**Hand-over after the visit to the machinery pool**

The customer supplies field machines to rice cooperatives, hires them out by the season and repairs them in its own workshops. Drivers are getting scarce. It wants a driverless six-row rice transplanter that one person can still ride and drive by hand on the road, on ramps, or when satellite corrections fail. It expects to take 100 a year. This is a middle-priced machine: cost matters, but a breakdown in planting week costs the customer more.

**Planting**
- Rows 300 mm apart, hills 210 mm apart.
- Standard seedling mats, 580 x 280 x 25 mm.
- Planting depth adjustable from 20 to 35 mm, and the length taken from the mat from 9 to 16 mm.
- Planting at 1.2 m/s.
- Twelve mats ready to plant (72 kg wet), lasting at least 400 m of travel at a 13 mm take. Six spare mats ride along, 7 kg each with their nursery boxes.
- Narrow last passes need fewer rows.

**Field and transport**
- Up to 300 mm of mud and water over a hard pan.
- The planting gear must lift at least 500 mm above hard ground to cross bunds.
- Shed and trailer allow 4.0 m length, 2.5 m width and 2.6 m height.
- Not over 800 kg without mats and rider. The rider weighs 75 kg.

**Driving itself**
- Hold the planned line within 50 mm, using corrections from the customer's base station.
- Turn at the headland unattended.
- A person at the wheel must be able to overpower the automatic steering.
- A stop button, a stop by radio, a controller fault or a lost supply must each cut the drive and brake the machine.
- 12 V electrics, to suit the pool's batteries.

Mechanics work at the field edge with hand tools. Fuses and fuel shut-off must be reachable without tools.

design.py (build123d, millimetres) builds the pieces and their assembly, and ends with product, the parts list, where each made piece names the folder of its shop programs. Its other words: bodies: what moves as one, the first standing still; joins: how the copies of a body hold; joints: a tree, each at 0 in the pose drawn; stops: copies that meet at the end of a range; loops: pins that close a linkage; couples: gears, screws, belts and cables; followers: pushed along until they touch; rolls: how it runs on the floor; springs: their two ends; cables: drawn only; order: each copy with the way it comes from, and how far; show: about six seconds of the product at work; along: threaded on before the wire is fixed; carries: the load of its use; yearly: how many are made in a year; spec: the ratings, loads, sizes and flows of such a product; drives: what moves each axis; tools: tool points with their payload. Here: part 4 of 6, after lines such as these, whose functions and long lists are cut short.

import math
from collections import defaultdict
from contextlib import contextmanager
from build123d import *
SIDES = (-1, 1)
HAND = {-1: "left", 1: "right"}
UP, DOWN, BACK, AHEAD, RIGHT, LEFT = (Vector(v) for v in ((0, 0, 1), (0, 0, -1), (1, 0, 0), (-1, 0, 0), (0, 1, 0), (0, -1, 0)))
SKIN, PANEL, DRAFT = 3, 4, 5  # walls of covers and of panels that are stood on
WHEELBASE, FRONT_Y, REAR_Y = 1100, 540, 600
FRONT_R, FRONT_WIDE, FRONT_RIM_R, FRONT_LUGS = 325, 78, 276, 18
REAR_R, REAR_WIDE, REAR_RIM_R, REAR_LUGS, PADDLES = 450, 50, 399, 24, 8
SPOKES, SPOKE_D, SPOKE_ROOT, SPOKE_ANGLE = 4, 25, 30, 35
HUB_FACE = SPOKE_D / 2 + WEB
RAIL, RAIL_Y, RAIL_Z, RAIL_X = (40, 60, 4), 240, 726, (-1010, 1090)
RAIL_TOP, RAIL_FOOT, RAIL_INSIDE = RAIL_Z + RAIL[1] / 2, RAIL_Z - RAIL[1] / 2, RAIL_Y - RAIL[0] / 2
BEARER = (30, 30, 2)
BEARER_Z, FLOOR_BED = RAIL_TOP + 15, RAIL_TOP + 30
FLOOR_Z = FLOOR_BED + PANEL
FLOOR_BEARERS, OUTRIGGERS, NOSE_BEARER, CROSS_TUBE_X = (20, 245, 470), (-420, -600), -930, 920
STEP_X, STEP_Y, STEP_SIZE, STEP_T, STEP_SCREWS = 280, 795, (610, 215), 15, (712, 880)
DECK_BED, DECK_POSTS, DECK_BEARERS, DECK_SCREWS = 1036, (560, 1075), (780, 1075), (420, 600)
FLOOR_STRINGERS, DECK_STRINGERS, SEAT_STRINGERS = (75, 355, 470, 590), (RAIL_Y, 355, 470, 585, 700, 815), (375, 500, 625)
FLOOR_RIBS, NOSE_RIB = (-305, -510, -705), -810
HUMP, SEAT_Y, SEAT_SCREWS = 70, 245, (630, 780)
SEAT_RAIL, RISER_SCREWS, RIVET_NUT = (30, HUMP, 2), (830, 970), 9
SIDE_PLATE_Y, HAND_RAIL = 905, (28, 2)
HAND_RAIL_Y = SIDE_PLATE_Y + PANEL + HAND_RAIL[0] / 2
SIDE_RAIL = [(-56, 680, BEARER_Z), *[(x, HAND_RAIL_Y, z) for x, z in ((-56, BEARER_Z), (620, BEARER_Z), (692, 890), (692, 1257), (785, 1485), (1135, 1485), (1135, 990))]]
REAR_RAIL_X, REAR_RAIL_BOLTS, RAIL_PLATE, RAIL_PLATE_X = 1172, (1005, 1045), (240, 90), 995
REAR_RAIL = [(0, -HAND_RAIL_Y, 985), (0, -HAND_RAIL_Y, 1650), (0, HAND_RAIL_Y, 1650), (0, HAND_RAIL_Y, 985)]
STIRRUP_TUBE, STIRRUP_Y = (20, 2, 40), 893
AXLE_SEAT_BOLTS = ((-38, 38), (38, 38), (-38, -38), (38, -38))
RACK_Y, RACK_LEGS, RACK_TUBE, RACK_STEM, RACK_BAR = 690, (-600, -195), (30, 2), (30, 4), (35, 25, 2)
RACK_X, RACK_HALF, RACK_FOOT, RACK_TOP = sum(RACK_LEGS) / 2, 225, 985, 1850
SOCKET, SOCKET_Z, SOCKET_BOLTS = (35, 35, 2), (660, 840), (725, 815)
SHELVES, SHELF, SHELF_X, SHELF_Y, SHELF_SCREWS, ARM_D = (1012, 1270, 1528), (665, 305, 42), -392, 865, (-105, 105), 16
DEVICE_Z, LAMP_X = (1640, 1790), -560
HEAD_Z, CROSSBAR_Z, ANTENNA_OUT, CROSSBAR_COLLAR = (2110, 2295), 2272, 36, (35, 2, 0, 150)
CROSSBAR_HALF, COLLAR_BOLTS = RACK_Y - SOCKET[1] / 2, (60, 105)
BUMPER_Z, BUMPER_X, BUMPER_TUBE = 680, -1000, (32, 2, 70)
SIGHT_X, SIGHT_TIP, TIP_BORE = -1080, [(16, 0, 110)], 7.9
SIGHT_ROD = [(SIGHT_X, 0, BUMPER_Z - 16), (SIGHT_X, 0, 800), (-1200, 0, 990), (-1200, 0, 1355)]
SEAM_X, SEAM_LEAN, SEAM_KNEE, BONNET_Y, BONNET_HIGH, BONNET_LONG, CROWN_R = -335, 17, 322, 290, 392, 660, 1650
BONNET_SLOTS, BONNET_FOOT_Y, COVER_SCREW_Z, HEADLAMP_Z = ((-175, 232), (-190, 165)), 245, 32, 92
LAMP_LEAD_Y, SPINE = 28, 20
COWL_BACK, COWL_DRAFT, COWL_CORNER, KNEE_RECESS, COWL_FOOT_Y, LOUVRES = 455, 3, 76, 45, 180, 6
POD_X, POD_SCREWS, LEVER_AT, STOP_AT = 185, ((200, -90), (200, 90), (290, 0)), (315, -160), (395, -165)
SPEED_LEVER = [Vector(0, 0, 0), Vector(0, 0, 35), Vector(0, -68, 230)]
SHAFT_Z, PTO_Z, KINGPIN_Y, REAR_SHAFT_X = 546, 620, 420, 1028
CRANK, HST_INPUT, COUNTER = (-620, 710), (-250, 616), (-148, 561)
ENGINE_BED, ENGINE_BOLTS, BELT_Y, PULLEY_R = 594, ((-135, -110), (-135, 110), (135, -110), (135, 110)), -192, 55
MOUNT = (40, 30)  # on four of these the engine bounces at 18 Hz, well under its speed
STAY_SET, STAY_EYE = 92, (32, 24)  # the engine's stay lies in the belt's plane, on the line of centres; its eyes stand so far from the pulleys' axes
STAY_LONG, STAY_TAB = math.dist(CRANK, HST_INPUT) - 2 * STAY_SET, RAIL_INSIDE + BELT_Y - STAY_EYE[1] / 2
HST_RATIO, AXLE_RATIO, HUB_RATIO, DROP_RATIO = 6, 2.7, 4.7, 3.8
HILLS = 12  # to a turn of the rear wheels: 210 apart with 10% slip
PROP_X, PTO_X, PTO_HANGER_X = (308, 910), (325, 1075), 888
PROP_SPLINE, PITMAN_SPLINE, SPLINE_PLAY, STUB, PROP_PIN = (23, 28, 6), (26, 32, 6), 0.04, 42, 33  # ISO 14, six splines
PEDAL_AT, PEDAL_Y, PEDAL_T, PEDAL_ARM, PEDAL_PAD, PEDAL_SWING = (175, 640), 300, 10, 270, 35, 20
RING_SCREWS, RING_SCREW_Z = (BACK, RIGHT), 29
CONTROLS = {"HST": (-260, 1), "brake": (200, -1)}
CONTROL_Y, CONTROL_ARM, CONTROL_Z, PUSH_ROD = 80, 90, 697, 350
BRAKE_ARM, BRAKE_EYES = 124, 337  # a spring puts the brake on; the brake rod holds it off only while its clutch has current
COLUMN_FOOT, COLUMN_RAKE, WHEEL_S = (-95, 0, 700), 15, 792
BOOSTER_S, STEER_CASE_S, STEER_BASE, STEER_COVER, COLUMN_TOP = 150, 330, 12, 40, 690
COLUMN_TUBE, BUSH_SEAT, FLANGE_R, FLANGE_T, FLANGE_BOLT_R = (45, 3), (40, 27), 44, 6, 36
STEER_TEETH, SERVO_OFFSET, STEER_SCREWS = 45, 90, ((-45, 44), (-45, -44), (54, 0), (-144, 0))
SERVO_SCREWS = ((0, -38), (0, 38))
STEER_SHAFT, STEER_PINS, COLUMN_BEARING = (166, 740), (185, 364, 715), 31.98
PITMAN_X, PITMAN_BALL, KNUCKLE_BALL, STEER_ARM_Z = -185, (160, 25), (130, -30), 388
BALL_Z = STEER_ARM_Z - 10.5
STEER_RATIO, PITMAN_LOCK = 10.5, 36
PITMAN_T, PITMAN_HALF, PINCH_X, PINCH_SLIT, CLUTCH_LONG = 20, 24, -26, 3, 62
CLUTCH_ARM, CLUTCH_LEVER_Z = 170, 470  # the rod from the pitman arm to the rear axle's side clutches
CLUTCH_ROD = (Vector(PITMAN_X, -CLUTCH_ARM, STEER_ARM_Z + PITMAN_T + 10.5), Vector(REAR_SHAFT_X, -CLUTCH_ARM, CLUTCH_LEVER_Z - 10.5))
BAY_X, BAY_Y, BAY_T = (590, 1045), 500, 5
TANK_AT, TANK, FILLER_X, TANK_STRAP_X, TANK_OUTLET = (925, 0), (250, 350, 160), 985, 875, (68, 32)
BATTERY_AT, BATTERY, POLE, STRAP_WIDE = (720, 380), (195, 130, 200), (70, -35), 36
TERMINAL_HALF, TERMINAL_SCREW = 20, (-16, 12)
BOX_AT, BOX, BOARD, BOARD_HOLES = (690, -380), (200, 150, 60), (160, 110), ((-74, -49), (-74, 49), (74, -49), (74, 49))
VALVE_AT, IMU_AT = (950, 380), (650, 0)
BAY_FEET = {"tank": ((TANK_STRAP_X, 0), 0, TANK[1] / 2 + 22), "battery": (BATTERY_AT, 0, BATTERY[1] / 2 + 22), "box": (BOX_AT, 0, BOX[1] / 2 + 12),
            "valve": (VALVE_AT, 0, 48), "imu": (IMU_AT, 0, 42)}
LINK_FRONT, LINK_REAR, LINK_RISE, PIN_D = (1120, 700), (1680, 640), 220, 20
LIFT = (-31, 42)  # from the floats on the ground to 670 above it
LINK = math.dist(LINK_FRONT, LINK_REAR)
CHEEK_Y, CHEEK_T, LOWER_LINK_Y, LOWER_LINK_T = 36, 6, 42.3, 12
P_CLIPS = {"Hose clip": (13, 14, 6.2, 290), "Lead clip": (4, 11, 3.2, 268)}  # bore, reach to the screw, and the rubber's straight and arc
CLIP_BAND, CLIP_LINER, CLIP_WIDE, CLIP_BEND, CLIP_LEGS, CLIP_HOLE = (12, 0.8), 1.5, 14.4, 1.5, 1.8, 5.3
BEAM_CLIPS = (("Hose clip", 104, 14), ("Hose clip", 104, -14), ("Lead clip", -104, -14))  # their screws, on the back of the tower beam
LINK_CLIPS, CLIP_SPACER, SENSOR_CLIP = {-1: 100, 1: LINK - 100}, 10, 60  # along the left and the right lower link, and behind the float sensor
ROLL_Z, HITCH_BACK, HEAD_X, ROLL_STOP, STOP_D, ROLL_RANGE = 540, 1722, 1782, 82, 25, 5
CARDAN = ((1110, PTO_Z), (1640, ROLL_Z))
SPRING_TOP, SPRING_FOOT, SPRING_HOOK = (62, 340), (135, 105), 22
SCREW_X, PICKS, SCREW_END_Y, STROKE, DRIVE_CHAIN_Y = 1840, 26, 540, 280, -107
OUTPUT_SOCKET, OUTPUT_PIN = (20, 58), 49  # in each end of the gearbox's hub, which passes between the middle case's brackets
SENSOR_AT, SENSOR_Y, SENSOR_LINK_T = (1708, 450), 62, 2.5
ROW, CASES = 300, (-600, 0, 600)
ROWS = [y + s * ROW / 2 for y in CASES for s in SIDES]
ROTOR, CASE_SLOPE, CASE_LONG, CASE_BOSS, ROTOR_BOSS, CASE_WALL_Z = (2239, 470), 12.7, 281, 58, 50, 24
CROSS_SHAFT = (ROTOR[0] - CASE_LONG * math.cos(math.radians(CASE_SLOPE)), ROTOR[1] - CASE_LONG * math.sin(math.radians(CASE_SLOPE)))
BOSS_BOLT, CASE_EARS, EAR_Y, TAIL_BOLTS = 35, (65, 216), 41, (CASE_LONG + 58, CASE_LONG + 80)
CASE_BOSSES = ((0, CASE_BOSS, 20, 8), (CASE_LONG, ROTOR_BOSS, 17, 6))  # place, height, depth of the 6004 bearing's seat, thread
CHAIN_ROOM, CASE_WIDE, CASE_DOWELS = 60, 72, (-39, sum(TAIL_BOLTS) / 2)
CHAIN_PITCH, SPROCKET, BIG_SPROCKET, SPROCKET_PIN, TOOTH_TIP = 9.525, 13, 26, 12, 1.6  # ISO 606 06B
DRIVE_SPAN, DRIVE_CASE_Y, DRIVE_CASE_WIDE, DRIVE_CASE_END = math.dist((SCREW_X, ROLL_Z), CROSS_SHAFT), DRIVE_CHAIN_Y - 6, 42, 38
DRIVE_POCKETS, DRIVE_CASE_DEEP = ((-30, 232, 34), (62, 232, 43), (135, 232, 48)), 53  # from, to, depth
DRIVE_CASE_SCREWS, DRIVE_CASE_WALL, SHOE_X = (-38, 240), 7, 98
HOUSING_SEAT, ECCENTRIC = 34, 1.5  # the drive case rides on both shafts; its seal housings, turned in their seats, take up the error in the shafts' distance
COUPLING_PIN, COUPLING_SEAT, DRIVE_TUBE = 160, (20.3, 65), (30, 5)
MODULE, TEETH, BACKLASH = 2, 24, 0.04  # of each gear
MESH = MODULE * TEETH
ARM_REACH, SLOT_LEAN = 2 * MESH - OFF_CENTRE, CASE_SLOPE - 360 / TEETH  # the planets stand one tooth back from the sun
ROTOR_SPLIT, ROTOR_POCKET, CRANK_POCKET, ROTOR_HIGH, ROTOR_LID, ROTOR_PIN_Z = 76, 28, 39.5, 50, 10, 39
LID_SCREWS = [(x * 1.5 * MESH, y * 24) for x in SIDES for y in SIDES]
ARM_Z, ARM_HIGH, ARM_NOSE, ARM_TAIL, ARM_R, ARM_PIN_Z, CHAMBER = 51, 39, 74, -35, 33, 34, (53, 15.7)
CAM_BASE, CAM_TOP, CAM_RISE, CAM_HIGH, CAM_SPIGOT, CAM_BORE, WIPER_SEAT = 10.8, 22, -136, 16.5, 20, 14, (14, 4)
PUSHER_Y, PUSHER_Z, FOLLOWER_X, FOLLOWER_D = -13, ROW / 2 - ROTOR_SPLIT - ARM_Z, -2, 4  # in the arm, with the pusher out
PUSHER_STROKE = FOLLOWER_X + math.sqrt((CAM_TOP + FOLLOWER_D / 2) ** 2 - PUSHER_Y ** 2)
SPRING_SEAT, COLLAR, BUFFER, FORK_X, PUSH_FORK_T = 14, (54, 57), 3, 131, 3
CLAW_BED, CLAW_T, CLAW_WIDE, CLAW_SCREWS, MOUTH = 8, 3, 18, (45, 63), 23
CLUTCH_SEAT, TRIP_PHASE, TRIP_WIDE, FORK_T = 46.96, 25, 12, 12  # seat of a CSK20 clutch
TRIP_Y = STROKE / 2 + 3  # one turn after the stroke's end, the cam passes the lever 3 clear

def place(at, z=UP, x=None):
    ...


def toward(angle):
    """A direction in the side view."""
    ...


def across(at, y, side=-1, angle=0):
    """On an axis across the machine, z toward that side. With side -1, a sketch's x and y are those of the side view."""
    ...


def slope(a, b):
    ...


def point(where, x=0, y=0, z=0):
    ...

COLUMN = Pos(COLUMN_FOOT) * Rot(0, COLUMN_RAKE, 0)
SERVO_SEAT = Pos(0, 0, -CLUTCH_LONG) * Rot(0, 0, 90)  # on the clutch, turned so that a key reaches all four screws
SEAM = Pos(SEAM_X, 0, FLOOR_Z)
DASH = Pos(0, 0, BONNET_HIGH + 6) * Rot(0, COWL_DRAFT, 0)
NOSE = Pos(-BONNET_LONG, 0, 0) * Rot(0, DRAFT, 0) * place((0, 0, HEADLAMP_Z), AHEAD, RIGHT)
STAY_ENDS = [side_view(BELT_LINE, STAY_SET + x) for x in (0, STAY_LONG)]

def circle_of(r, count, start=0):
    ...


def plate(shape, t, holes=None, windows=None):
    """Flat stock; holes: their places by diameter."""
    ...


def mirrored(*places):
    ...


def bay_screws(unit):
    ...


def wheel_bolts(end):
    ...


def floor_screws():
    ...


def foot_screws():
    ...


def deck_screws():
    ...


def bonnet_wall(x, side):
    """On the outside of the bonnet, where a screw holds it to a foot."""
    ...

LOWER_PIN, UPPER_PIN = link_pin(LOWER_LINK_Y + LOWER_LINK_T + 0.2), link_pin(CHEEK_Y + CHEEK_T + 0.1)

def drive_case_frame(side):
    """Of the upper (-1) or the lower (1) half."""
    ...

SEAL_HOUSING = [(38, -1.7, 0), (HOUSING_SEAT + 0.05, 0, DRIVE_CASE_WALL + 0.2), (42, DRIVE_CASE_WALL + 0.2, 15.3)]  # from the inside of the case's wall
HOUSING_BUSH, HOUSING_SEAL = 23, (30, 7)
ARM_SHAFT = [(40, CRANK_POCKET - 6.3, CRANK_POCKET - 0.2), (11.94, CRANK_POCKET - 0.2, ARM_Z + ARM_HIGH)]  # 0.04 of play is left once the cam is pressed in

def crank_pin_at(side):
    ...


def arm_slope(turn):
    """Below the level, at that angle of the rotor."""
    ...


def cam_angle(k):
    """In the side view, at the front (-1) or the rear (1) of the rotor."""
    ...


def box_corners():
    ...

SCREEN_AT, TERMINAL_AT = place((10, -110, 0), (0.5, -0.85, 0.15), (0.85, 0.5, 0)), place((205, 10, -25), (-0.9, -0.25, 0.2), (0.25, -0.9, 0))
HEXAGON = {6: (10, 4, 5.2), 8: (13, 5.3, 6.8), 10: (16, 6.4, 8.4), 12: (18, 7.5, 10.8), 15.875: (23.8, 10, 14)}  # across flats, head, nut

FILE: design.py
def circlip(groove, t, back, lug, lug_wide, gap, hole):
    """DIN 471; it thins toward its lugs."""
    inner, aside_ = groove / 2, (gap + lug_wide) / 2
    with BuildSketch() as flat:
        with Locations((0, 0.2 * back)):
            Circle(inner + 0.8 * back)
        with Locations(*[(x, -0.6 * inner) for x in mirrored(aside_)]):
            Rectangle(lug_wide, inner + lug, align=(Align.CENTER, Align.MAX))
        Circle(inner + lug, mode=Mode.INTERSECT)
        Circle(inner, mode=Mode.SUBTRACT)
        Rectangle(gap, inner + 2 * lug, align=(Align.CENTER, Align.MAX), mode=Mode.SUBTRACT)
        fillet(flat.vertices(), 0.15 * back)
    return plate(flat.sketch, t, {hole: [(x, -math.sqrt((inner + lug - hole) ** 2 - x ** 2)) for x in mirrored(aside_)]})


# ---------------------------------------------------------------- Assembly, in the order in which it is done

# Screws in tapped holes take thread locker, but not the controller's lid screws, which must turn by hand. Chain cases, rotary cases and arms are packed with grease, their joint faces and pin holes shut with sealant.
LOWERED = {"lift": 0, "planter roll": 0}  # the planter rides level on its floats
AT, BODIES = defaultdict(list), defaultdict(list, frame=[])
JOINS, JOINTS, LOOPS, COUPLES, FOLLOWERS, SPRINGS, STOPS, BENCHES = [], [], [], [], [], [], [], [[]]


def lying(at, way, up=UP):
    """z along the way, y up."""
    return place(at, way, Vector(up).cross(Vector(way)))


def axis(where):
    return Plane(where).z_dir


def note(piece, where, on):
    AT[piece].append(where)
    BODIES[on].append(f"{piece}-{len(AT[piece])}")
    return BODIES[on][-1]


def step(copies, way, far, **more):
    how = {"in_place": way} if isinstance(way, str) else {"path": way} if isinstance(way, list) else {"from": way, "travel": far}
    BENCHES[-1].append({"put": copies, **(how if BENCHES[-1] else {}), **more})


def join(kind, copy, others):
    JOINS.extend([copy, other, kind] for other in ([others] if isinstance(others, str) else others))


def fit(piece, where, way=None, far=150, on="frame", **joins):
    """Puts one copy on a body; without a way it comes along its own z."""
    copy = note(piece, where, on)
    step([copy], axis(where) if way is None else way, far)
    for kind, others in joins.items():
        join(kind, copy, others)
    return copy


def unit(way, far, *parts):
    """Puts the parts (piece, place, body) of one bought unit."""
    copies = [note(*part) for part in parts]
    step(copies, way, far)
    return copies


def fasten(piece, face, spots=((0, 0),), on="frame", far=40):
    return unit(axis(face), far, *[(piece, face * Pos(spot), on) for spot in spots])


def through_bolts(long, face, grip, spots=((0, 0),), on="frame"):
    fasten(f"Bolt M8x{long}", face, spots, on, long + 5)
    fasten("Lock nut M8", face * Pos(0, 0, -grip) * Rot(180, 0, 0), [(x, -y) for x, y in spots], on, 20)


def cross_pin(size, hub, z, on, into, way=1, path=None):
    return fit(f"Spring pin {size}", hub * Pos(0, 0, z) * Rot(-90 * way, 0, 0), path, int(size[2:]) + 4, on, press=into)


def bearing(size, where, outer_on, inner_on, seat, way=None):
    outer, inner = unit(way or axis(where), 100, (f"Bearing {size} outer", where, outer_on), (f"Bearing {size} inner", where, inner_on))
    join("press", outer, seat)
    return inner


def hook(piece, start, end, way, reach=SPRING_HOOK):
    """A tension spring between two eyes (body, point); reach: the length of each hook."""
    along = (end[1] - start[1]).normalized()
    SPRINGS.append({"copy": fit(piece, place(start[1] + along * reach, along), way, 100, start[0]), "from": start, "to": end})


@contextmanager
def aside(name, way, far=200, **more):
    """What is built on a bench first, and then put as one."""
    BENCHES.append([])
    yield
    steps = BENCHES.pop()
    BENCHES[-1].append({"group": name, "steps": steps})
    step(["@" + name], way, far, **more)


def joint(name, on, at, way, limits=None, kind="hinge", **more):
    """A joint, and the body of the same name that it moves."""
    at = at.position if isinstance(at, Location) else at
    JOINTS.append({"name": name, "type": kind, "on": on, "moves": name, "at": at, "axis": way, **({"range": limits} if limits else {}), **more})
    return name


def couple(follows, drive, ratio, *between, **more):
    COUPLES.append({"follows": follows, "drive": drive, "ratio": ratio, "between": between, **more})


def loop(a, b, at, way):
    LOOPS.append({"between": [a, b], "at": at, "axis": way})


def weld_chassis():
    cross = fit("Cross tube", lying((CROSS_TUBE_X, 0, RAIL_Z), RIGHT))
    rails = {s: fit("Chassis rail", lying((0, s * RAIL_Y, RAIL_Z), BACK), RIGHT * s, weld=cross) for s in SIDES}
    both = list(rails.values())
    fit("Engine cradle", place((CRANK[0], 0, ENGINE_BED - MOUNT[1]), UP, RIGHT), DOWN, weld=both)
    fit("Stay tab", across(STAY_ENDS[1], STAY_TAB - RAIL_INSIDE), RIGHT, weld=rails[-1])
    fit("PTO hanger", lying((PTO_HANGER_X, 0, PTO_Z), BACK), AHEAD, weld=cross)
    beam = fit("Tower beam", lying((DECK_BEARERS[1], 0, RAIL_Z + RAIL[1]), LEFT), UP, weld=both)
    towers = [fit("Tower plate", across(LINK_FRONT, y), BACK, 200, weld=[cross, beam]) for y in (-CHEEK_Y, CHEEK_Y + CHEEK_T)]
    for s in SIDES:
        for x in (0, REAR_SHAFT_X):
            fit("Axle seat", Pos(x, s * RAIL_Y, RAIL_FOOT - 6), DOWN, weld=rails[s])
    for x, s in CONTROLS.values():
        fit("Push rod tab", place((x + PUSH_ROD, s * (CONTROL_Y + CONTROL_ARM), CONTROL_Z), UP, BACK * s), weld=rails[s])
    bumper = fit("Bumper", Pos(0, 0, BUMPER_Z), DOWN, weld=both)
    fit("Sight tab", Pos(SIGHT_X, 0, BUMPER_Z - 3), AHEAD, weld=bumper)
    fit("Nose bearer", lying((NOSE_BEARER, 0, BEARER_Z), RIGHT), UP, weld=both)
    rack_bearer = fit("Rack bearer", lying((RACK_LEGS[1], 0, BEARER_Z), RIGHT), UP, weld=both)
    bearers = [fit("Floor bearer", lying((x, 0, BEARER_Z), RIGHT), UP, weld=both) for x in FLOOR_BEARERS]
    for k, (front, x) in enumerate(zip((rack_bearer, *bearers[:2]), (RACK_LEGS[1], *FLOOR_BEARERS))):
        fit("Loom hanger", Pos(FLOOR_BEARERS[k], 0, RAIL_TOP), DOWN, weld=bearers[k])
        for y in mirrored(*FLOOR_STRINGERS[0 if k else 1:]):
            fit("Floor stringer" if k else "Front stringer", lying((x, y, BEARER_Z), BACK), UP, weld=[front, bearers[k]])
    fit("Bay plate", Pos(0, 0, RAIL_TOP), weld=[*both, cross])
    posts = [[fit(piece, lying((x, s * RAIL_Y, RAIL_TOP), UP, AHEAD), weld=foot or rails[s]) for s in SIDES]
             for piece, x, foot in (("Deck post", DECK_POSTS[0], None), ("Rear post", DECK_POSTS[1], beam), ("Deck post", DECK_BEARERS[0], None))]
    deck_z = DECK_BED - BEARER[1] / 2
    front = fit("Riser bearer", lying((DECK_POSTS[0], 0, deck_z), RIGHT), UP, weld=posts[0])
    rear = fit("Deck bearer", lying((DECK_BEARERS[1], 0, deck_z), RIGHT), UP, weld=posts[1] + towers)
    stringers = [fit("Seat stringer", lying((0, y, deck_z), BACK), UP, weld=front) for y in mirrored(SEAT_Y, *SEAT_STRINGERS)]
    middle = fit("Deck bearer", lying((DECK_BEARERS[0], 0, deck_z), RIGHT), UP, weld=posts[2] + stringers)
    for y in mirrored(*DECK_STRINGERS):
        fit("Deck stringer", lying((DECK_BEARERS[0], y, deck_z), BACK), UP, weld=[middle, rear])
    for s, under in zip(SIDES, stringers):
        fit("Seat rail", lying((0, s * SEAT_Y, DECK_BED + HUMP / 2), BACK), UP, weld=[under, middle])
        ribs = {x: fit(piece, lying((x, 0, BEARER_Z), RIGHT * s), UP, weld=rails[s])
                for piece, places in (("Outrigger", OUTRIGGERS), ("Floor rib", FLOOR_RIBS), ("Nose rib", [NOSE_RIB])) for x in places}
        fit("Bumper strut", place((FLOOR_RIBS[1], 0, 0), UP, BACK * s), DOWN, weld=[ribs[FLOOR_RIBS[1]], bumper])
        fit("Rack socket", lying((RACK_LEGS[1], s * RACK_Y, SOCKET_Z[0]), UP, RIGHT), RIGHT * s, weld=[rack_bearer, bumper])
        fit("Stirrup", Pos(0, s * STIRRUP_Y, RAIL_TOP), DOWN, weld=bearers[1:])
        cheek = fit("Side plate", across((0, 0), s * (SIDE_PLATE_Y + PANEL / 2) + PANEL / 2), RIGHT * s, weld=[middle, rear])
        rail = fit(f"{HAND[s].title()} side rail", Pos(), RIGHT * s, 300, weld=[cheek, *bearers])
    fit("Rail plate", across((RAIL_PLATE_X, SIDE_RAIL[-2][2] + HAND_RAIL[0] / 2), HAND_RAIL_Y + PANEL / 2), UP, weld=rail)


def fit_push_rods():
    for name, (x, s) in CONTROLS.items():
        eye, anchor = (Pos(x + d, s * (CONTROL_Y + CONTROL_ARM), CONTROL_Z + 6) for d in (0, PUSH_ROD))
        case = joint(f"{name} actuator", "frame", anchor, UP)
        rod = joint(name, case, eye * Pos(0, 0, 12.5), AHEAD, [-40, 40] if name == "HST" else [-40, 0], "slide")
        loop(rod, f"{name} lever", eye.position, UP)
        piece = "Push rod" if name == "HST" else "Brake rod"
        unit([LEFT * 8, AHEAD * 45, DOWN * 300], 0, (f"{piece} case", anchor * Pos(0, 0, 12.5), case), (piece, eye * Pos(0, 0, 12.5), rod))
        fit("Shoulder screw", anchor, [UP * 120, AHEAD * 60, UP * 400])


def fit_pulley(at, on):
    pulley = fit("Pulley", across(at, BELT_Y), far=45, on=on)
    cross_pin("6x36", across(at, BELT_Y), -18, on, pulley)
    return pulley


def fit_drive_train():
    top = RAIL_FOOT
    for name, (x, z) in (("engine", CRANK), ("HST input", HST_INPUT), ("countershaft", COUNTER), ("front axle", (0, SHAFT_Z)), ("rear axle", (REAR_SHAFT_X, SHAFT_Z))):
        joint(name, "frame", (x, 0, z), LEFT)
    joint("propeller shaft", "frame", (0, 0, SHAFT_Z), BACK)
    joint("PTO", "frame", (0, 0, PTO_Z), BACK)
    joint("steering", "frame", COLUMN, axis(COLUMN), mirrored(STEER_RATIO * PITMAN_LOCK))
    joint("pitman", "frame", (PITMAN_X, 0, STEER_ARM_Z), UP)
    parts = [("Transaxle", Pos(0, 0, SHAFT_Z), "frame"), ("HST input shaft", across(HST_INPUT, 0), "HST input"),
             ("Countershaft", across(COUNTER, 0), "countershaft"), ("Front axle shaft", across((0, SHAFT_Z), 0), "front axle"),
             ("Gearbox output", lying((0, 0, SHAFT_Z), BACK, RIGHT), "propeller shaft"), ("PTO output", lying((0, 0, PTO_Z), BACK), "PTO"),
             ("Booster shaft", COLUMN, "steering"), ("Pitman shaft", Pos(PITMAN_X, 0, STEER_ARM_Z), "pitman"),
             ("Pedal shaft", across(PEDAL_AT, PEDAL_Y, 1), joint("pedal", "frame", across(PEDAL_AT, PEDAL_Y), LEFT, [0, PEDAL_SWING], holds_by="hand"))]
    for name, (x, s) in CONTROLS.items():
        parts.append(("Control shaft", Pos(x, s * CONTROL_Y, CONTROL_Z), joint(f"{name} lever", "frame", (x, s * CONTROL_Y, CONTROL_Z), UP)))
    for s in SIDES:
        kingpin, hand = Pos(0, s * KINGPIN_Y, FRONT_R), HAND[s]
        parts += [("Kingpin shaft", kingpin, joint(f"{hand} kingpin shaft", "frame", kingpin, UP)),
                  (f"{hand.title()} knuckle", kingpin, joint(f"{hand} knuckle", "frame", kingpin, UP)),
                  ("Front hub", across((0, FRONT_R), s * KINGPIN_Y, s, SPOKE_ANGLE), joint(f"{hand} front wheel", f"{hand} knuckle", (0, s * FRONT_Y, FRONT_R), LEFT))]
    with aside("transaxle", DOWN, 350):
        unit(DOWN, 0, *parts)
        driven = fit_pulley(HST_INPUT, "HST input")
        sensor = Pos(PITMAN_X, 0, SHAFT_Z + 135)
        fit("Angle sensor", sensor)
        fasten("Cap screw M5x12", sensor * Pos(0, 0, 4), [(0, -28), (0, 28)])
        for name, (x, s) in CONTROLS.items():
            pivot = place((x, s * CONTROL_Y, CONTROL_Z), UP, RIGHT * s)
            fit("Control lever" if name == "HST" else "Brake lever", pivot, far=30, on=f"{name} lever")
            fasten("Washer M6", pivot * Pos(0, 0, 6), on=f"{name} lever")
            fasten("Cap screw M6x16", pivot * Pos(0, 0, 7.6), on=f"{name} lever")
    seat_bolts = [(a, y + b) for y in mirrored(RAIL_Y) for a, b in AXLE_SEAT_BOLTS]
    unit([UP * 30, BACK * 12, UP * 200], 0, *[("Bolt M10x25", Pos(*at, top), "frame") for at in seat_bolts])
    for name, (x, s) in CONTROLS.items():
        fasten("Shoulder screw", Pos(x, s * (CONTROL_Y + CONTROL_ARM), CONTROL_Z + 6), on=f"{name} lever")
    eye = Vector(CONTROLS["brake"][0], -CONTROL_Y - BRAKE_ARM, CONTROL_Z + 3)
    hook("Brake spring", ("frame", eye + BACK * BRAKE_EYES), ("brake lever", eye), DOWN)
    line = lying((0, 0, SHAFT_Z), BACK, RIGHT)
    tube = fit("Propeller shaft", line, far=60, on="propeller shaft")
    wheels = {s: joint(f"{HAND[s]} rear wheel", "frame", (WHEELBASE, s * REAR_Y, REAR_R), LEFT, **({"after": LOWERED} if s < 0 else {})) for s in SIDES}
    cam_at = Pos(REAR_SHAFT_X, 0, CLUTCH_LEVER_Z)
    hubs = [("Rear hub", across((WHEELBASE, REAR_R), 0, s, SPOKE_ANGLE), wheels[s]) for s in SIDES]
    unit(BACK, 350, ("Rear axle", Pos(REAR_SHAFT_X, 0, SHAFT_Z), "frame"), ("Rear pinion", lying((REAR_SHAFT_X, 0, SHAFT_Z), AHEAD, RIGHT), "propeller shaft"),
         ("Rear cross shaft", across((REAR_SHAFT_X, SHAFT_Z), 0), "rear axle"), *hubs, ("Side clutch lever", cam_at, joint("side clutches", "frame", cam_at, UP)))
    fasten("Bolt M10x25", Pos(REAR_SHAFT_X, 0, top), seat_bolts, far=30)
    for z in (PROP_X[0] + PROP_PIN, PROP_X[1] - PROP_PIN):
        cross_pin("6x45", line, z, "propeller shaft", tube)
    line = lying((0, 0, PTO_Z), BACK)
    hanger = lying((PTO_HANGER_X, 0, PTO_Z), AHEAD)
    unit(AHEAD, 60, ("PTO bearing housing", hanger, "frame"), ("PTO bearing ring", hanger, "PTO"))
    fasten("Bolt M10x25", hanger * Pos(0, 0, 11), [(-45, 0), (45, 0)])
    cross_pin("6x36", line, PTO_X[0] + 18, "PTO", fit("PTO shaft", line, far=850, on="PTO"))
    for way in RING_SCREWS:
        fit("Set screw", hanger * place(UP * RING_SCREW_Z + way * 15, way), far=10, on="PTO")

    with aside("engine", UP, 300):
        unit(UP, 0, ("Engine", Pos(CRANK[0], 0, CRANK[1]), "frame"), ("Crankshaft", across(CRANK, 0), "engine"))
        driver = fit_pulley(CRANK, "engine")
        fasten("Engine mount", Pos(CRANK[0], 0, ENGINE_BED) * Rot(180, 0, 0), ENGINE_BOLTS)
        fit("Engine stay", across(STAY_ENDS[0], BELT_Y, -1, slope(*STAY_ENDS)), far=40)
        fasten("Bolt M10x45", across(STAY_ENDS[0], BELT_Y - STAY_EYE[1] / 2), far=50)
    fasten("Bolt M10x45", across(STAY_ENDS[1], BELT_Y + STAY_EYE[1] / 2, 1), far=50)
    for piece, under in (("Washer M10", 4), ("Bolt M10x16", 6.5)):
        fasten(piece, Pos(CRANK[0], 0, ENGINE_BED - MOUNT[1] - under) * Rot(180, 0, 0), ENGINE_BOLTS)
    belt = fit("V belt", across(CRANK, BELT_Y, -1, slope(CRANK, HST_INPUT)), "wound")

    couple("rear axle", "left rear wheel", -DROP_RATIO, "Rear cross shaft-1", "Rear hub-1", unit=True)
    couple("right rear wheel", "rear axle", -1 / DROP_RATIO, "Rear hub-2", "Rear cross shaft-1", unit=True)  # as when it runs straight, with both side clutches in
    couple("propeller shaft", "rear axle", 2, "Rear pinion-1", "Rear cross shaft-1", unit=True)
    couple("front axle", "propeller shaft", -HUB_RATIO * REAR_R / FRONT_R / DROP_RATIO / 2, "Front axle shaft-1", "Gearbox output-1", unit=True)
    couple("PTO", "propeller shaft", -HILLS / DROP_RATIO / 2, "PTO output-1", "Gearbox output-1", unit=True)  # one of the spacing gears, its clutch always in
    couple("countershaft", "front axle", -AXLE_RATIO, "Countershaft-1", "Front axle shaft-1", unit=True)
    couple("HST input", "countershaft", -HST_RATIO, "HST input shaft-1", "Countershaft-1", unit=True)  # full ahead; its lever varies the ratio down to reverse
    couple("engine", "HST input", 1, driver, driven, belt=belt)
    for k, hand in enumerate(HAND.values(), 1):
        couple(f"{hand} kingpin shaft", "front axle", (-1) ** k, f"Kingpin shaft-{k}", "Front axle shaft-1", unit=True)
        couple(f"{hand} front wheel", f"{hand} kingpin shaft", (-1) ** k / HUB_RATIO, f"Front hub-{k}", f"Kingpin shaft-{k}", unit=True)


def fit_rod(piece, rod, near, far, body):
    """From the pitman arm to a lever; near and far: (ball, the side from which its bolt comes)."""
    way = (far[0] - near[0]).normalized()
    ends = ((*near, -way, "pitman"), (*far, way, body))
    loop(joint(rod, "pitman", near[0], UP), body, far[0], UP)
    for at, side, _, on in ends:
        fit("Washer M12", place(at - side * 10.5, side, BACK), far=20, on=on)
    with aside(rod, DOWN if near[1] == far[1] else LEFT, 60):
        fit(piece, lying(near[0], way), on=rod)
        for at, _, out, on in ends:
            fit("Nut M12", lying(at - out * (50 + HEXAGON[12][2]), out), far=40, on=rod)
            unit(out, 30, ("Rod end body", lying(at, out), rod), ("Rod end ball", lying(at, (out.X, out.Y, 0)), on))
    for at, side, _, on in ends:
        fasten("Bolt M12x30", place(at + side * 8, side), on=on)


def fit_tie_rods():
    pitman = Pos(PITMAN_X, 0, STEER_ARM_Z)
    fit("Pitman arm", pitman, DOWN, 40, "pitman", clamp="Pitman shaft-1")
    fasten("Washer M10", pitman * Rot(180, 0, 0), on="pitman")
    fasten("Bolt M10x25", pitman * Rot(180, 0, 0) * Pos(0, 0, 2.5), on="pitman")
    fasten("Bolt M10x45", pitman * lying((PINCH_X, PITMAN_HALF, PITMAN_T / 2), RIGHT), on="pitman", far=50)
    couple("pitman", "steering", 1 / STEER_RATIO, "Pitman shaft-1", "Booster shaft-1", unit=True)
    for s in SIDES:
        inner, outer = Vector(PITMAN_X + PITMAN_BALL[0], s * PITMAN_BALL[1], BALL_Z), Vector(KNUCKLE_BALL[0], s * (KINGPIN_Y + KNUCKLE_BALL[1]), BALL_Z)
        fit_rod("Tie rod", f"{HAND[s]} tie rod", (inner, DOWN), (outer, DOWN), f"{HAND[s]} knuckle")
    fit_rod("Clutch rod", "clutch rod", (CLUTCH_ROD[0], UP), (CLUTCH_ROD[1], DOWN), "side clutches")


def fit_pedal():
    """It opens the main clutch and puts the brake on, whatever the push rod does; the clutch's spring returns it."""
    with aside("pedal", [RIGHT * (PEDAL_T + 0.5), UP * 200]):
        arm = fit("Pedal arm", across(PEDAL_AT, PEDAL_Y + PEDAL_T), on="pedal")
        fit("Pedal pad", Pos(PEDAL_AT[0], PEDAL_Y + PEDAL_T / 2, PEDAL_AT[1] + PEDAL_ARM) * Rot(0, PEDAL_PAD, 0), on="pedal", weld=arm)
    for piece, over in (("Washer M10", 0), ("Bolt M10x25", 2.5)):
        fasten(piece, across(PEDAL_AT, PEDAL_Y + PEDAL_T + over, 1), on="pedal")

def fit_column():
    flange_bolts, base = circle_of(FLANGE_BOLT_R, 3), COLUMN * Pos(0, 0, STEER_CASE_S)
    servo, cover = base * Pos(-SERVO_OFFSET, 0), base * Pos(0, 0, STEER_BASE)
    joint("steering servo", "frame", servo, axis(COLUMN))
    with aside("steering drive", axis(COLUMN)):
        tube = fit("Lower column", COLUMN)
        fit("Column flange", COLUMN * Pos(0, 0, BOOSTER_S), -axis(COLUMN), weld=tube)
        fit("Column flange", base * Pos(0, 0, -FLANGE_T), weld=tube)
        plate_ = fit("Steering base", base)
        fasten("Cap screw M6x16", base * Pos(0, 0, -FLANGE_T) * Rot(180, 0, 0), flange_bolts)
        race = bearing("6804", cover * Pos(0, 0, -7), "frame", "steering", plate_)
        # A sleeve through the lower column backs the inner ring. The shaft is pressed to a gauge, set from the booster's flange seat to its pin hole.
        column = fit("Steering shaft", COLUMN, far=200, on="steering", press=race)
        for at, fixed, turning in ((servo, "Steering clutch", "Clutch shaft"), (servo * SERVO_SEAT, "Steering servo", "Servo shaft")):
            unit(-axis(COLUMN), 80, (fixed, at, "frame"), (turning, at, "steering servo"))
            fasten("Cap screw M6x16", at * Pos(0, 0, -8) * Rot(180, 0, 0), SERVO_SCREWS)
    unit([axis(COLUMN) * 30, BACK * 200, UP * 300], 0, *[("Cap screw M6x16", COLUMN * Pos(*at, BOOSTER_S + FLANGE_T), "frame") for at in flange_bolts])
    cross_pin("6x30", COLUMN, STEER_PINS[0], "steering", column, path=[RIGHT * COLUMN_TUBE[0]])
    for s in SIDES:
        fit("Column plug", COLUMN * across((0, STEER_PINS[0]), s * COLUMN_TUBE[0] / 2, s), far=20, press=tube)
    gears = []
    for at, on in ((servo, "steering servo"), (base, "steering")):
        gears.append(fit("Steering gear", at * Pos(0, 0, STEER_BASE + 1), far=420, on=on))
        cross_pin("6x36", at, STEER_PINS[1] - STEER_CASE_S, on, gears[-1])
    couple("steering servo", "steering", -1, *gears)
    fit("Steering cover", cover, far=420)
    fasten("Cap screw M5x50", cover * Pos(0, 0, STEER_COVER), STEER_SCREWS, far=60)
    with aside("upper column", axis(COLUMN), 380):
        tube = fit("Upper column", COLUMN)
        fit("Column flange", cover * Pos(0, 0, STEER_COVER), -axis(COLUMN), weld=tube)
        fit("Column bush", COLUMN * Pos(0, 0, COLUMN_TOP), press=tube)
    fasten("Cap screw M6x16", cover * Pos(0, 0, STEER_COVER + FLANGE_T), flange_bolts)


def fit_wheels():
    for end, x, y, radius in (("Front", 0, FRONT_Y, FRONT_R), ("Rear", WHEELBASE, REAR_Y, REAR_R)):
        for s in SIDES:
            wheel, hub = f"{HAND[s]} {end.lower()} wheel", across((x, radius), s * y, s, SPOKE_ANGLE)
            with aside(wheel, [RIGHT * s * 60, DOWN * 20]):
                web = fit(f"{end} web", hub * Pos(0, 0, -HUB_FACE), on=wheel)
                spokes = [fit(f"{end} spoke", hub * place((0, 0, 0), (*way, 0)), RIGHT * s, on=wheel, weld=web) for way in circle_of(1, SPOKES)]
                hoop = fit(f"{end} rim", hub, on=wheel, weld=spokes)
                fit(f"{end} tyre", across((x, radius), s * y, -1, SPOKE_ANGLE), "poured", on=wheel, overmould=hoop)
            for piece, over in {"Front": [("Bolt M10x16", 0)], "Rear": [("Washer M12", 0), ("Bolt M12x20", 2.5)]}[end]:
                fasten(piece, hub * Pos(0, 0, over - SPOKE_D / 2), wheel_bolts(end), wheel)


def fit_bay():
    bed = Pos(0, 0, RAIL_TOP + BAY_T)
    tank, outlet = fit("Fuel tank", bed * Pos(TANK_AT), far=350), bed * Pos(TANK_AT) * lying((-TANK[0] / 2, *TANK_OUTLET), AHEAD)
    fit("Fuel cock", outlet, far=60, press=fit("Tank bushing", outlet, far=60, press=tank))
    with aside("battery", RIGHT, 300):
        cell = fit("Battery", bed * Pos(BATTERY_AT))
        for piece, s in (("Fuse terminal", 1), ("Master switch", -1)):
            post = bed * Pos(BATTERY_AT) * place((s * POLE[0], POLE[1], BATTERY[2]), UP, BACK * s)
            fit(piece, post, clamp=cell)
            fasten("Cap screw M6x30", post * across(TERMINAL_SCREW, s * TERMINAL_HALF, s))
        fit("Battery strap", bed * Pos(BATTERY_AT) * Rot(0, 0, 90), far=300)
    fit("Tank strap", bed * Pos(BAY_FEET["tank"][0]) * Rot(0, 0, 90), far=300)
    fasten("Cap screw M5x8", bed * Pos(0, 0, 2), bay_screws("tank") + bay_screws("battery"))
    box = bed * Pos(BOX_AT)
    with aside("controller", LEFT, 300):
        fit("Controller box", box)
        fit("Controller board", box * Pos(0, 0, 12))
        fasten("Cap screw M3x8", box * Pos(0, 0, 13.6), BOARD_HOLES, far=70)
        fit("Controller lid", box * Pos(0, 0, BOX[2]))
        fasten("Lid screw", box * Pos(0, 0, BOX[2] + 4), box_corners())  # by hand, as the branch fuses are on the board
    fit("Lift valve", bed * Pos(VALVE_AT), RIGHT, 300)
    fit("Attitude sensor", bed * Pos(IMU_AT), far=300)
    fasten("Cap screw M5x10", bed * Pos(0, 0, 4), [p for name in ("box", "valve", "imu") for p in bay_screws(name)])


def fit_covers():
    screw, floor, deck = "Tapping screw 4.8x16", Pos(0, 0, FLOOR_Z), Pos(0, 0, DECK_BED + PANEL)
    panels = {s: fit(f"{HAND[s].title()} floor", floor, far=400) for s in SIDES}
    fasten(screw, floor, floor_screws())
    fit_pedal()
    fit_column()
    riser = lying((DECK_POSTS[0] - BEARER[0] / 2, 0, FLOOR_Z), AHEAD)
    spots = [(y, z - FLOOR_Z) for y in mirrored(RAIL_Y) for z in RISER_SCREWS]
    for at in spots:
        fit("Rivet nut", riser * Pos(at), far=30, crimp=f"Deck post-{1 + (point(riser, *at).Y > 0)}")
    fit("Riser", riser, [AHEAD * 30, UP * 350])
    fasten("Wing screw", riser * Pos(0, 0, PANEL), spots)
    fit("Rear deck", deck, far=500)
    fasten(screw, deck, deck_screws())
    fit("Filler grommet", deck * Pos(FILLER_X, 0), far=50, press="Rear deck-1")
    fit("Fuel cap", Pos(FILLER_X, 0, RAIL_TOP + BAY_T + TANK[2] + 150), far=40, press="Fuel tank-1")
    fit("Seat", deck * Pos(sum(SEAT_SCREWS) / 2, 0, HUMP))
    fasten("Tapping screw 6.3x19", deck * Pos(0, 0, HUMP + 5), [(x, y) for x in SEAT_SCREWS for y in mirrored(SEAT_Y)])
    for s in SIDES:
        fit("Floor mat", floor * Pos(165, s * 470), glue=panels[s])
        fit("Side step", place((STEP_X, s * STEP_Y, FLOOR_BED + STEP_T * (s < 0)), UP * s, BACK), UP)
        fasten("Tapping screw 4.8x25", Pos(0, 0, FLOOR_BED + STEP_T), [(x, s * y) for x in FLOOR_BEARERS[::2] for y in STEP_SCREWS])
        for x in OUTRIGGERS:
            fit("Bonnet foot", place((x, s * (BONNET_Y - SKIN), FLOOR_Z), UP, RIGHT * s))
        fit("Cowl foot", SEAM * Pos(COWL_BACK - SKIN, s * COWL_FOOT_Y))
    fasten(screw, floor * Pos(0, 0, 2), foot_screws())
    dash = SEAM * DASH
    under = dash * Pos(0, 0, -SKIN) * Rot(180, 0, 0)
    lever = dash * Pos(*LEVER_AT, 24)
    with aside("cowl", axis(COLUMN), 700):
        fit("Cowl", SEAM)
        fit("Instrument pod", dash)
        pair = unit(axis(dash), 50, ("Lever base", dash * Pos(LEVER_AT), "frame"), ("Speed lever", lever, "speed lever"))
        joint("speed lever", "frame", lever, LEFT, [-25, 25], holds_by=pair)
        fit("Lever knob", lever * place(SPEED_LEVER[2], SPEED_LEVER[2] - SPEED_LEVER[1], BACK) * Pos(0, 0, -25), on="speed lever", press=pair[1])
        fasten("Cap screw M5x12", under, [*POD_SCREWS, *[(LEVER_AT[0] + x, -LEVER_AT[1]) for x in mirrored(30)]])
        fit("Stop button", dash * Pos(STOP_AT))
        fit("Stop nut", under * Pos(STOP_AT[0], -STOP_AT[1]), far=50)
    fasten(screw, SEAM * lying((COWL_BACK, 0, COVER_SCREW_Z), BACK), [(y, 0) for y in mirrored(COWL_FOOT_Y)])
    cross_pin("6x40", COLUMN, STEER_PINS[2], "steering", fit("Steering wheel", COLUMN * Pos(0, 0, WHEEL_S), on="steering"))
    with aside("bonnet", [AHEAD * 120, UP * 400]):
        spine = fit("Bonnet spine", SEAM * across((0, 0), SPINE / 2))
        for s in SIDES:
            fit(f"{HAND[s].title()} bonnet", SEAM, RIGHT * s, glue=spine)
        fit("Headlamp", SEAM * NOSE)
        fasten("Cap screw M5x12", SEAM * NOSE * Pos(0, 0, -SKIN) * Rot(180, 0, 0), [(x, 0) for x in mirrored(60)])
    rail = fit("Rear rail", Pos(REAR_RAIL_X, 0), BACK)
    for s in SIDES:
        for tube, x, z in ((rail, REAR_RAIL_X, REAR_RAIL[0][2]), (f"{HAND[s].title()} side rail-1", *SIDE_RAIL[-1][::2])):
            fit("Tube plug", place((x, s * HAND_RAIL_Y, z), DOWN), far=30, press=tube)
        for x in OUTRIGGERS:
            fasten(screw, SEAM * bonnet_wall(x, s))
        through_bolts(45, lying((REAR_RAIL_X, s * (HAND_RAIL_Y + HAND_RAIL[0] / 2), 0), RIGHT * s), HAND_RAIL[0] + PANEL, [(0, z) for z in REAR_RAIL_BOLTS])
    with aside("sight rod", UP, 80):
        rod = fit("Sight rod", Pos())
        fit("Sight tip", Pos(SIGHT_ROD[-1]) * Pos(0, 0, -40), press=rod)
        fit("Nut M8", Pos(SIGHT_X, 0, BUMPER_Z + 3), DOWN, 40)
    fit("Lock nut M8", place((SIGHT_X, 0, BUMPER_Z - 3), DOWN), far=20)


def fit_racks():
    for s in SIDES:
        y, out = s * RACK_Y, RIGHT * s
        with aside(f"{HAND[s]} rack", UP, 200):
            foot = fit("Rack foot bar", lying((RACK_X, y, RACK_FOOT - RACK_BAR[1] / 2), BACK))
            fit("Lamp sleeve", Pos(LAMP_X, y, RACK_FOOT - RACK_BAR[1] / 2), weld=foot)
            legs = [fit("Rack leg", Pos(RACK_LEGS[0], y, RACK_FOOT), weld=foot), fit("Rack stem", Pos(RACK_LEGS[1], y, SOCKET_Z[0]), far=320, weld=foot)]
            head = fit("Rack bar", lying((RACK_X, y, RACK_TOP + RACK_BAR[1] / 2), BACK), UP, weld=legs)
            fit("Antenna post", Pos(RACK_X, y, RACK_TOP + RACK_BAR[1]), weld=head)
            for z in SHELVES:
                for x, leg in zip(RACK_LEGS, legs):
                    fit("Shelf arm", lying((x, y, z - ARM_D / 2), out), far=60, weld=leg)
        through_bolts(45, lying((RACK_LEGS[1], y + s * SOCKET[1] / 2, 0), out), SOCKET[1], [(0, z) for z in SOCKET_BOLTS])
        fit("Work lamp", Pos(LAMP_X, y, RACK_FOOT - RACK_BAR[1]), out)
        fasten("Bolt M8x45", Pos(LAMP_X, y, RACK_FOOT), far=60)
        for z in SHELVES:
            fit("Shelf", Pos(SHELF_X, s * SHELF_Y, z) * Rot(180, 0, 0), out, 330)
            fasten("Tapping screw 4.8x13", Pos(0, s * SHELF_Y, z + SKIN), [(x, d) for x in RACK_LEGS for d in SHELF_SCREWS])
    with aside("antenna bar", UP, 200):
        fit("Crossbar", lying((RACK_X, 0, CROSSBAR_Z), RIGHT))
        for s in SIDES:
            with aside(f"{HAND[s]} antenna head", RIGHT * s):
                sleeve = fit("Antenna sleeve", Pos(RACK_X, s * RACK_Y, HEAD_Z[0]))
                fit("Crossbar collar", lying((RACK_X, s * CROSSBAR_HALF, CROSSBAR_Z), LEFT * s), weld=sleeve)
                fit("Antenna plate", place((RACK_X, s * RACK_Y, HEAD_Z[1]), UP, BACK * s), weld=sleeve)
            through_bolts(45, Pos(RACK_X, 0, CROSSBAR_Z + CROSSBAR_COLLAR[0] / 2), CROSSBAR_COLLAR[0], [(0, s * (CROSSBAR_HALF - z)) for z in COLLAR_BOLTS])
    for s in SIDES:
        through_bolts(45, lying((RACK_X, s * (RACK_Y + SOCKET[1] / 2), HEAD_Z[0] + 25), RIGHT * s), SOCKET[1])
        fit("Antenna", Pos(RACK_X, s * (RACK_Y + ANTENNA_OUT), HEAD_Z[1] + PANEL) * Rot(0, 0, 50 - 50 * s))
        fasten("Antenna bolt", place((RACK_X, s * (RACK_Y + ANTENNA_OUT), HEAD_Z[1]), DOWN, BACK))
    for piece, x, z in (("Screen", RACK_LEGS[1], DEVICE_Z[0]), ("Terminal", RACK_LEGS[1], DEVICE_Z[1]), ("Receiver", RACK_LEGS[0], DEVICE_Z[1])):
        fit(piece, Pos(x, RACK_Y - RACK_TUBE[0] / 2, z), LEFT, 40)
        fasten("Bolt M8x45", lying((x, RACK_Y + RACK_TUBE[0] / 2, z), RIGHT), far=60)
    fit("Screen glass", AT["Screen"][0] * SCREEN_AT * Pos(0, 0, 28), far=30, glue="Screen-1")
    fasten("Whip aerial", AT["Receiver"][0] * Pos(0, -62, 45), [(x, 0) for x in (-36, 0, 36)])


def pivot_pin(size, at, steps, on, far=130):
    fit(f"{size} pin", across(at, 0, 1), LEFT, far, on)
    fit("Circlip 20", across(at, steps[2][1] + 0.05, 1), far=far - 50, on=on)


def fit_clip(kind, screw, on="frame", spacer=0, way=None):
    """screw: its place on the face, with x pointing away from the cable."""
    seat, top = screw * Pos(-P_CLIPS[kind][1], 0, spacer), screw * Pos(0, 0, spacer + CLIP_LEGS)
    if spacer:
        fit("Clip spacer", screw, far=30, on=on)
    unit(way or axis(screw), 30, (f"{kind} band", seat, on), (f"{kind} liner", seat, on))
    fit("Plain washer M5", top, way, 30, on)
    fit("Cap screw M5x20" if spacer else "Cap screw M5x8", top * Pos(0, 0, 1), way, 40, on)


def fit_links():
    angle, front, upper = slope(LINK_FRONT, LINK_REAR), across(LINK_FRONT, 0), (LINK_FRONT[0], LINK_FRONT[1] + LINK_RISE)
    top = (LINK_REAR[0], LINK_REAR[1] + LINK_RISE)
    ram = lying(front.position, toward(slope(LINK_FRONT, top)), RIGHT)
    joint("lift", "frame", front, LEFT, LIFT)
    joint("hitch", "lift", across(LINK_REAR, 0), LEFT)
    joint("upper link", "frame", across(upper, 0), LEFT)
    joint("ram", "frame", front, LEFT)
    joint("ram rod", "ram", front, axis(ram), kind="slide")
    for link in ("upper link", "ram rod"):
        loop(link, "hitch", across(top, 0).position, LEFT)
    with aside("lower links", toward(angle), 100):
        tie = fit("Link tie", across(LINK_FRONT, 0, -1, angle) * Pos(LINK / 2, 0), on="lift")
        links = {s: fit("Lower link", across(LINK_FRONT, s * LOWER_LINK_Y, s, angle), on="lift", weld=tie) for s in SIDES}
        for s in SIDES:
            for x in (0, LINK):
                fit("Bush 20x24x12", across(LINK_FRONT, s * LOWER_LINK_Y, s, angle) * Pos(x, 0), far=30, on="lift", press=links[s])
    unit(axis(ram), 100, ("Ram barrel", ram, "ram"), ("Ram rod", ram, "ram rod"))
    pivot_pin("Lower", LINK_FRONT, LOWER_PIN, "frame")
    fit("Upper link", place(across(upper, 0).position, toward(angle + 90), LEFT), toward(angle), 100, "upper link")
    pivot_pin("Upper", upper, UPPER_PIN, "frame")

    a, b = (across(p, 0).position for p in CARDAN)
    way = (b - a).normalized()
    square = way.cross(RIGHT)
    joint("front cross", "PTO", a, RIGHT)
    joint("cardan tube", "front cross", a, square)
    joint("cardan bar", "cardan tube", a, way, kind="slide")
    joint("rear cross", "cardan bar", b, square)
    joint("planter roll", "hitch", (HITCH_BACK, 0, ROLL_Z), BACK, mirrored(ROLL_RANGE))
    joint("planting", "planter roll", b, BACK)
    for s in SIDES:
        loop("rear cross", "planting", b + RIGHT * s * 20, RIGHT)
    yokes = unit(BACK, 45, ("Cardan yoke", lying(a, AHEAD, RIGHT), "PTO"), ("Cardan yoke", lying(b, BACK, RIGHT), "planting"),
                 ("Cardan cross", lying(a, way, RIGHT), "front cross"), ("Cardan cross", lying(b, way, RIGHT), "rear cross"),
                 ("Cardan tube", lying(a, way, square), "cardan tube"), ("Cardan bar", lying(b, -way, square), "cardan bar"))
    cross_pin("6x30", lying(a, AHEAD), 54, "PTO", yokes[0])
    with aside("planter", BACK, 300):
        build_planter()
    pivot_pin("Lower", LINK_REAR, LOWER_PIN, "hitch", 300)
    pivot_pin("Upper", top, UPPER_PIN, "hitch")
    cross_pin("6x30", lying(b, BACK), 54, "planting", yokes[1], -1, [DOWN * 90, AHEAD * 120, DOWN * 300])

    for kind, y, z in BEAM_CLIPS:
        fit_clip(kind, place((DECK_BEARERS[1] + RAIL[0] / 2, y, RAIL_Z + RAIL[1] + z), BACK, RIGHT * y))
    for s, x in LINK_CLIPS.items():
        fit_clip("Lead clip", across(LINK_FRONT, s * (LOWER_LINK_Y + LOWER_LINK_T), s, angle) * Pos(x, 0) * Rot(0, 0, 90 * s), "lift", CLIP_SPACER)
    fit_clip("Lead clip", across(SENSOR_AT, SENSOR_Y + 6, 1) * Pos(SENSOR_CLIP, 0), "planter roll", way=[RIGHT * 45, AHEAD * 150, RIGHT * 1000])


def build_arm(arm, pusher, pivot, s, cam):
    """The cam draws the pusher back against its spring, holds it through the pick, and lets it fly at the bottom of the plunge."""
    out, way = RIGHT * s, Plane(pivot).x_dir
    up = RIGHT.cross(way)
    line, claw = lying(point(pivot, 0, s * PUSHER_Y, PUSHER_Z), way, out), place(point(pivot, z=PUSHER_Z), up, way)
    rod_at = line * Pos(0, 0, -PUSHER_STROKE)
    joint(pusher, arm, line, way, [-0.3, PUSHER_STROKE], "slide")
    with aside(arm, out, 45):
        body = fit(f"{HAND[s].title()} arm", pivot, on=arm)
        fit("Pusher buffer", line * Pos(0, 0, COLLAR[1]), -way, 100, arm)
        rod = fit("Pusher", rod_at, -way, 190, pusher)
        spring = fit("Pusher spring", line * Pos(0, 0, SPRING_SEAT), -way, 100, arm)
        fit("Bush 8x12x12", line * Pos(0, 0, SPRING_SEAT - 12), -way, 60, arm, press=body)
        follower = fit("Dowel 4x18", place(point(rod_at, 0, 4, FOLLOWER_X), -out), far=30, on=pusher, press=rod)
        fit("Pusher seal", line * Pos(0, 0, ARM_NOSE - WIPER_SEAT[1]), far=100, on=arm, press=body)
        fit("Push fork", lying(point(rod_at, z=FORK_X), way, up), far=10, on=pusher, press=rod)
        fit("Arm seal", pivot, -out, 20, arm, press=body)
        fit("Arm cap", line * Rot(180, 0, 0) * Pos(0, 0, -ARM_TAIL), far=20, on=arm, press=body)
        fit("Claw", claw, far=30, on=arm)
        fasten("Cap screw M5x12", claw * Pos(0, 0, CLAW_BED + CLAW_T), [(x, 0) for x in CLAW_SCREWS], arm)
    cross_pin("4x60", pivot, ARM_PIN_Z, arm, body, s)
    FOLLOWERS.append({"joint": pusher, "between": [follower, cam], "toward": 1})
    SPRINGS.append({"copy": spring, "from": [arm, point(line, z=SPRING_SEAT)], "to": [pusher, point(rod_at, z=COLLAR[0])]})


def build_rotor(y, s, rotor, sun):
    """A rotary case with its gears, cranks and two arms."""
    row = f"row {ROWS.index(y + s * ROW / 2) + 1}"
    split_, out, ends = across(ROTOR, y + s * ROTOR_SPLIT, s), RIGHT * s, dict(zip(SIDES, "AB"))

    def spindle(x, angle=0):
        return across((ROTOR[0] + x, ROTOR[1]), y + s * ROTOR_SPLIT, s, angle)

    pivots, cams = {k: spindle(k * ARM_REACH, 180 + arm_slope(90 - 90 * k)) for k in SIDES}, {}
    with aside(row, out, 100):
        case = fit("Rotary case", split_, on=rotor)
        for k, end in ends.items():
            idler, planet, arm = (joint(f"{row} {name} {end}", rotor, spindle(k * x), LEFT) for name, x in (("idler", MESH), ("planet", 2 * MESH), ("arm", ARM_REACH)))
            cams[k] = fit(f"{HAND[s].title()} cam", spindle(k * ARM_REACH, cam_angle(k)) * Pos(0, 0, ROTOR_HIGH), far=30, on=rotor, press=case)
            fit("Bush 12x14x25", pivots[k] * Pos(0, 0, CRANK_POCKET), far=30, on=rotor, press=cams[k])
            fit("Idler pin", spindle(k * MESH), -out, 70, rotor, press=case)
            crank = pivots[k] * Pos(*crank_pin_at(s), ARM_SHAFT[0][2] - 12)
            fit("Dowel 8x12", crank, -out, 45, arm, press=fit("Arm shaft", pivots[k], -out, 100, arm))
            wheel = fit("Idler gear", spindle(k * MESH, 180 / TEETH - CASE_SLOPE), -out, 60, idler)
            couple(idler, rotor, 1, wheel, sun, planet=True)
            couple(planet, idler, -1, fit("Planet gear", spindle(2 * k * MESH, 180 + SLOT_LEAN), -out, 60, planet), wheel)
            LOOPS.append({"between": [planet, arm], "at": crank.position, "axis": LEFT, "type": "slot", "along": toward(SLOT_LEAN)})
        with aside(f"{row} lid", -out, 40):
            lid = fit("Rotary lid", split_ * Pos(0, 0, -ROTOR_LID), on=rotor)
            fit("Rotor seal", split_ * Pos(0, 0, -ROTOR_LID), -out, 20, rotor, press=lid)
            for k in SIDES:
                fit("Planet stud", spindle(2 * k * MESH), -out, 45, rotor, press=lid)
        fasten("Cap screw M5x20", split_ * Pos(0, 0, -ROTOR_LID) * Rot(180, 0, 0), LID_SCREWS, rotor)
        for k, end in ends.items():
            build_arm(f"{row} arm {end}", f"{row} pusher {end}", pivots[k] * Pos(0, 0, ARM_Z), s, cams[k])
    cross_pin("6x80", split_, ROTOR_PIN_Z, rotor, case, -s)


def fit_drive_sprocket(piece, at, on, way=None):
    """Between the two bushed seal housings that the drive chain's case closes on."""
    middle = drive_case_frame(1) * Pos(math.dist((SCREW_X, ROLL_Z), at), 0)

    def housing(s):
        wall = middle * Rot(0, 90 - 90 * s, 0) * Pos(0, 0, DRIVE_CASE_WIDE / 2 - DRIVE_CASE_WALL)
        with aside(f"{HAND[s]} housing of the {on}", way or LEFT, 100):
            body = fit("Seal housing", wall, on="planter roll")
            fit("Bush 20x23x10", wall * Pos(0, -ECCENTRIC, SEAL_HOUSING[0][1]), far=30, on="planter roll", press=body)
            fit("Seal 20x30x7", wall * Pos(0, -ECCENTRIC, SEAL_HOUSING[-1][2] - HOUSING_SEAL[1]), far=30, on="planter roll", press=body)

    housing(1)
    wheel = fit(piece, across(at, DRIVE_CHAIN_Y), way, 100, on)
    housing(-1)
    return wheel

def fit_drive_case():
    """The lower half swings in round the cross shaft; the trip shaft is pushed through the sprocket that then lies in it."""
    frame, screw_at, lower, upper = "planter roll", (SCREW_X, ROLL_Z), drive_case_frame(1), drive_case_frame(-1)
    outward, lean, shoe = Plane(lower).y_dir, slope(screw_at, CROSS_SHAFT), DRIVE_POCKETS[1][2] - ECCENTRIC
    with aside("lower drive case", [AHEAD * 45, UP * 350], turn={"at": point(lower, DRIVE_SPAN), "axis": RIGHT, "angle": 90 + lean}):
        fit("Drive case", lower, on=frame)
        with aside("shoe screw", outward, 40):
            screw = fit("Bolt M8x30", place(point(lower, SHOE_X, shoe + 25, -6), outward), on=frame)
            fit("Nut M8", place(point(lower, SHOE_X, DRIVE_CASE_DEEP, -6), outward), -outward, 30, frame)
        fit("Chain shoe", place(point(lower, SHOE_X, shoe, -6), -outward), far=50, on=frame, press=screw)
    small = fit_drive_sprocket("Sprocket", screw_at, "traverse screw", -outward)
    with aside("trip shaft", [LEFT * 125, toward(65) * 250]):
        trip_shaft = fit("Trip shaft", across(screw_at, 0), on="traverse screw")
        for y in mirrored(TRIP_Y):
            hub = across(screw_at, -ROW - y, -1, TRIP_PHASE)
            cross_pin("6x36", hub, 0, "traverse screw", fit("Trip cam", hub * Pos(0, 0, -TRIP_WIDE / 2), far=450, on="traverse screw"))
    cross_pin("6x30", across(screw_at, 0), OUTPUT_PIN, "traverse screw", trip_shaft)
    cross_pin("6x30", across(screw_at, DRIVE_CHAIN_Y), SPROCKET_PIN, "traverse screw", small)
    links = fit("Drive chain", across(screw_at, DRIVE_CHAIN_Y, -1, lean), "wound", on=frame)
    couple("cross shaft", "traverse screw", SPROCKET / BIG_SPROCKET, "Large sprocket-1", small, belt=links)
    fit("Drive case", upper, -outward, 250, frame)
    for at in (lower, upper):
        for x, high, screw in zip(DRIVE_CASE_SCREWS, (DRIVE_CASE_END, DRIVE_CASE_DEEP), ("M5x50", "M5x65")):
            fasten(f"Cap screw {screw}", at * place((x, high, 5), RIGHT), on=frame, far=high + 15)
    fasten("Bolt M8x10", upper * place((SHOE_X, DRIVE_CASE_DEEP, -6), RIGHT), on=frame, far=15)


def build_chain_case(y, rotor):
    """Two halves round a chain drive; gives the sun gear on each side."""
    frame, halves = "planter roll", {s: across(CROSS_SHAFT, y, s, CASE_SLOPE) for s in SIDES}
    cases, shafts, wheels, suns = {-1: fit("Chain case", halves[-1], on=frame)}, {}, [], {}
    for piece, at, on in (("Rotor shaft", ROTOR, rotor), ("Cross shaft", CROSS_SHAFT, "cross shaft")):
        with aside(f"{piece.lower()} of {rotor}", RIGHT):
            shafts[on] = fit(piece, across(at, y, 1), on=on)
            wheels.append(fit("Torque limiter" if on == rotor else "Sprocket", across(at, y, 1), on=on))
            cross_pin("6x30", across(at, y, 1), SPROCKET_PIN, on, wheels[-1])
    couple(rotor, "cross shaft", 1, *wheels, belt=fit("Planting chain", halves[1], "wound", on=frame))
    fit("Chain tensioner", halves[-1] * Pos(CASE_LONG / 2, 0) * Rot(-90, 0, 0), RIGHT, 30, frame)
    for x in CASE_DOWELS:
        fit("Dowel 6x16", halves[1] * Pos(x, 0, -8), far=20, on=frame, press=cases[-1])
    cases[1] = fit("Chain case", halves[1], far=170, on=frame)
    for s, half in halves.items():
        fasten("Cap screw M6x40", half * Pos(0, 0, CASE_WALL_Z), [(x, EAR_Y) for x in CASE_EARS], frame, 50)
        for (x, high, seat, _), on in zip(CASE_BOSSES, ("cross shaft", rotor)):
            join("press", bearing("6004", half * Pos(x, 0, high - seat), frame, on, cases[s]), shafts[on])
        fit("Seal 20x42x7", half * Pos(0, 0, CASE_BOSS - 7.5), on=frame, press=cases[s])
        suns[s] = fit("Sun gear", half * Pos(CASE_LONG, 0, ROTOR_SPLIT), far=100, on=frame)
        for piece, over in (("Plain washer M6", 8), ("Bolt M6x20", 9.6)):
            fasten(piece, half * Pos(CASE_LONG, 0, ROTOR_BOSS + over), [(x, 0) for x in mirrored(BOSS_BOLT)], frame)
    if y == 0:
        cross_pin("6x30", across(CROSS_SHAFT, DRIVE_CHAIN_Y), SPROCKET_PIN, "cross shaft", fit_drive_sprocket("Large sprocket", CROSS_SHAFT, "cross shaft"))
        for z in mirrored(COUPLING_PIN):
            cross_pin("6x30", across(CROSS_SHAFT, 0, 1), z, "cross shaft", shafts["cross shaft"])
    return suns
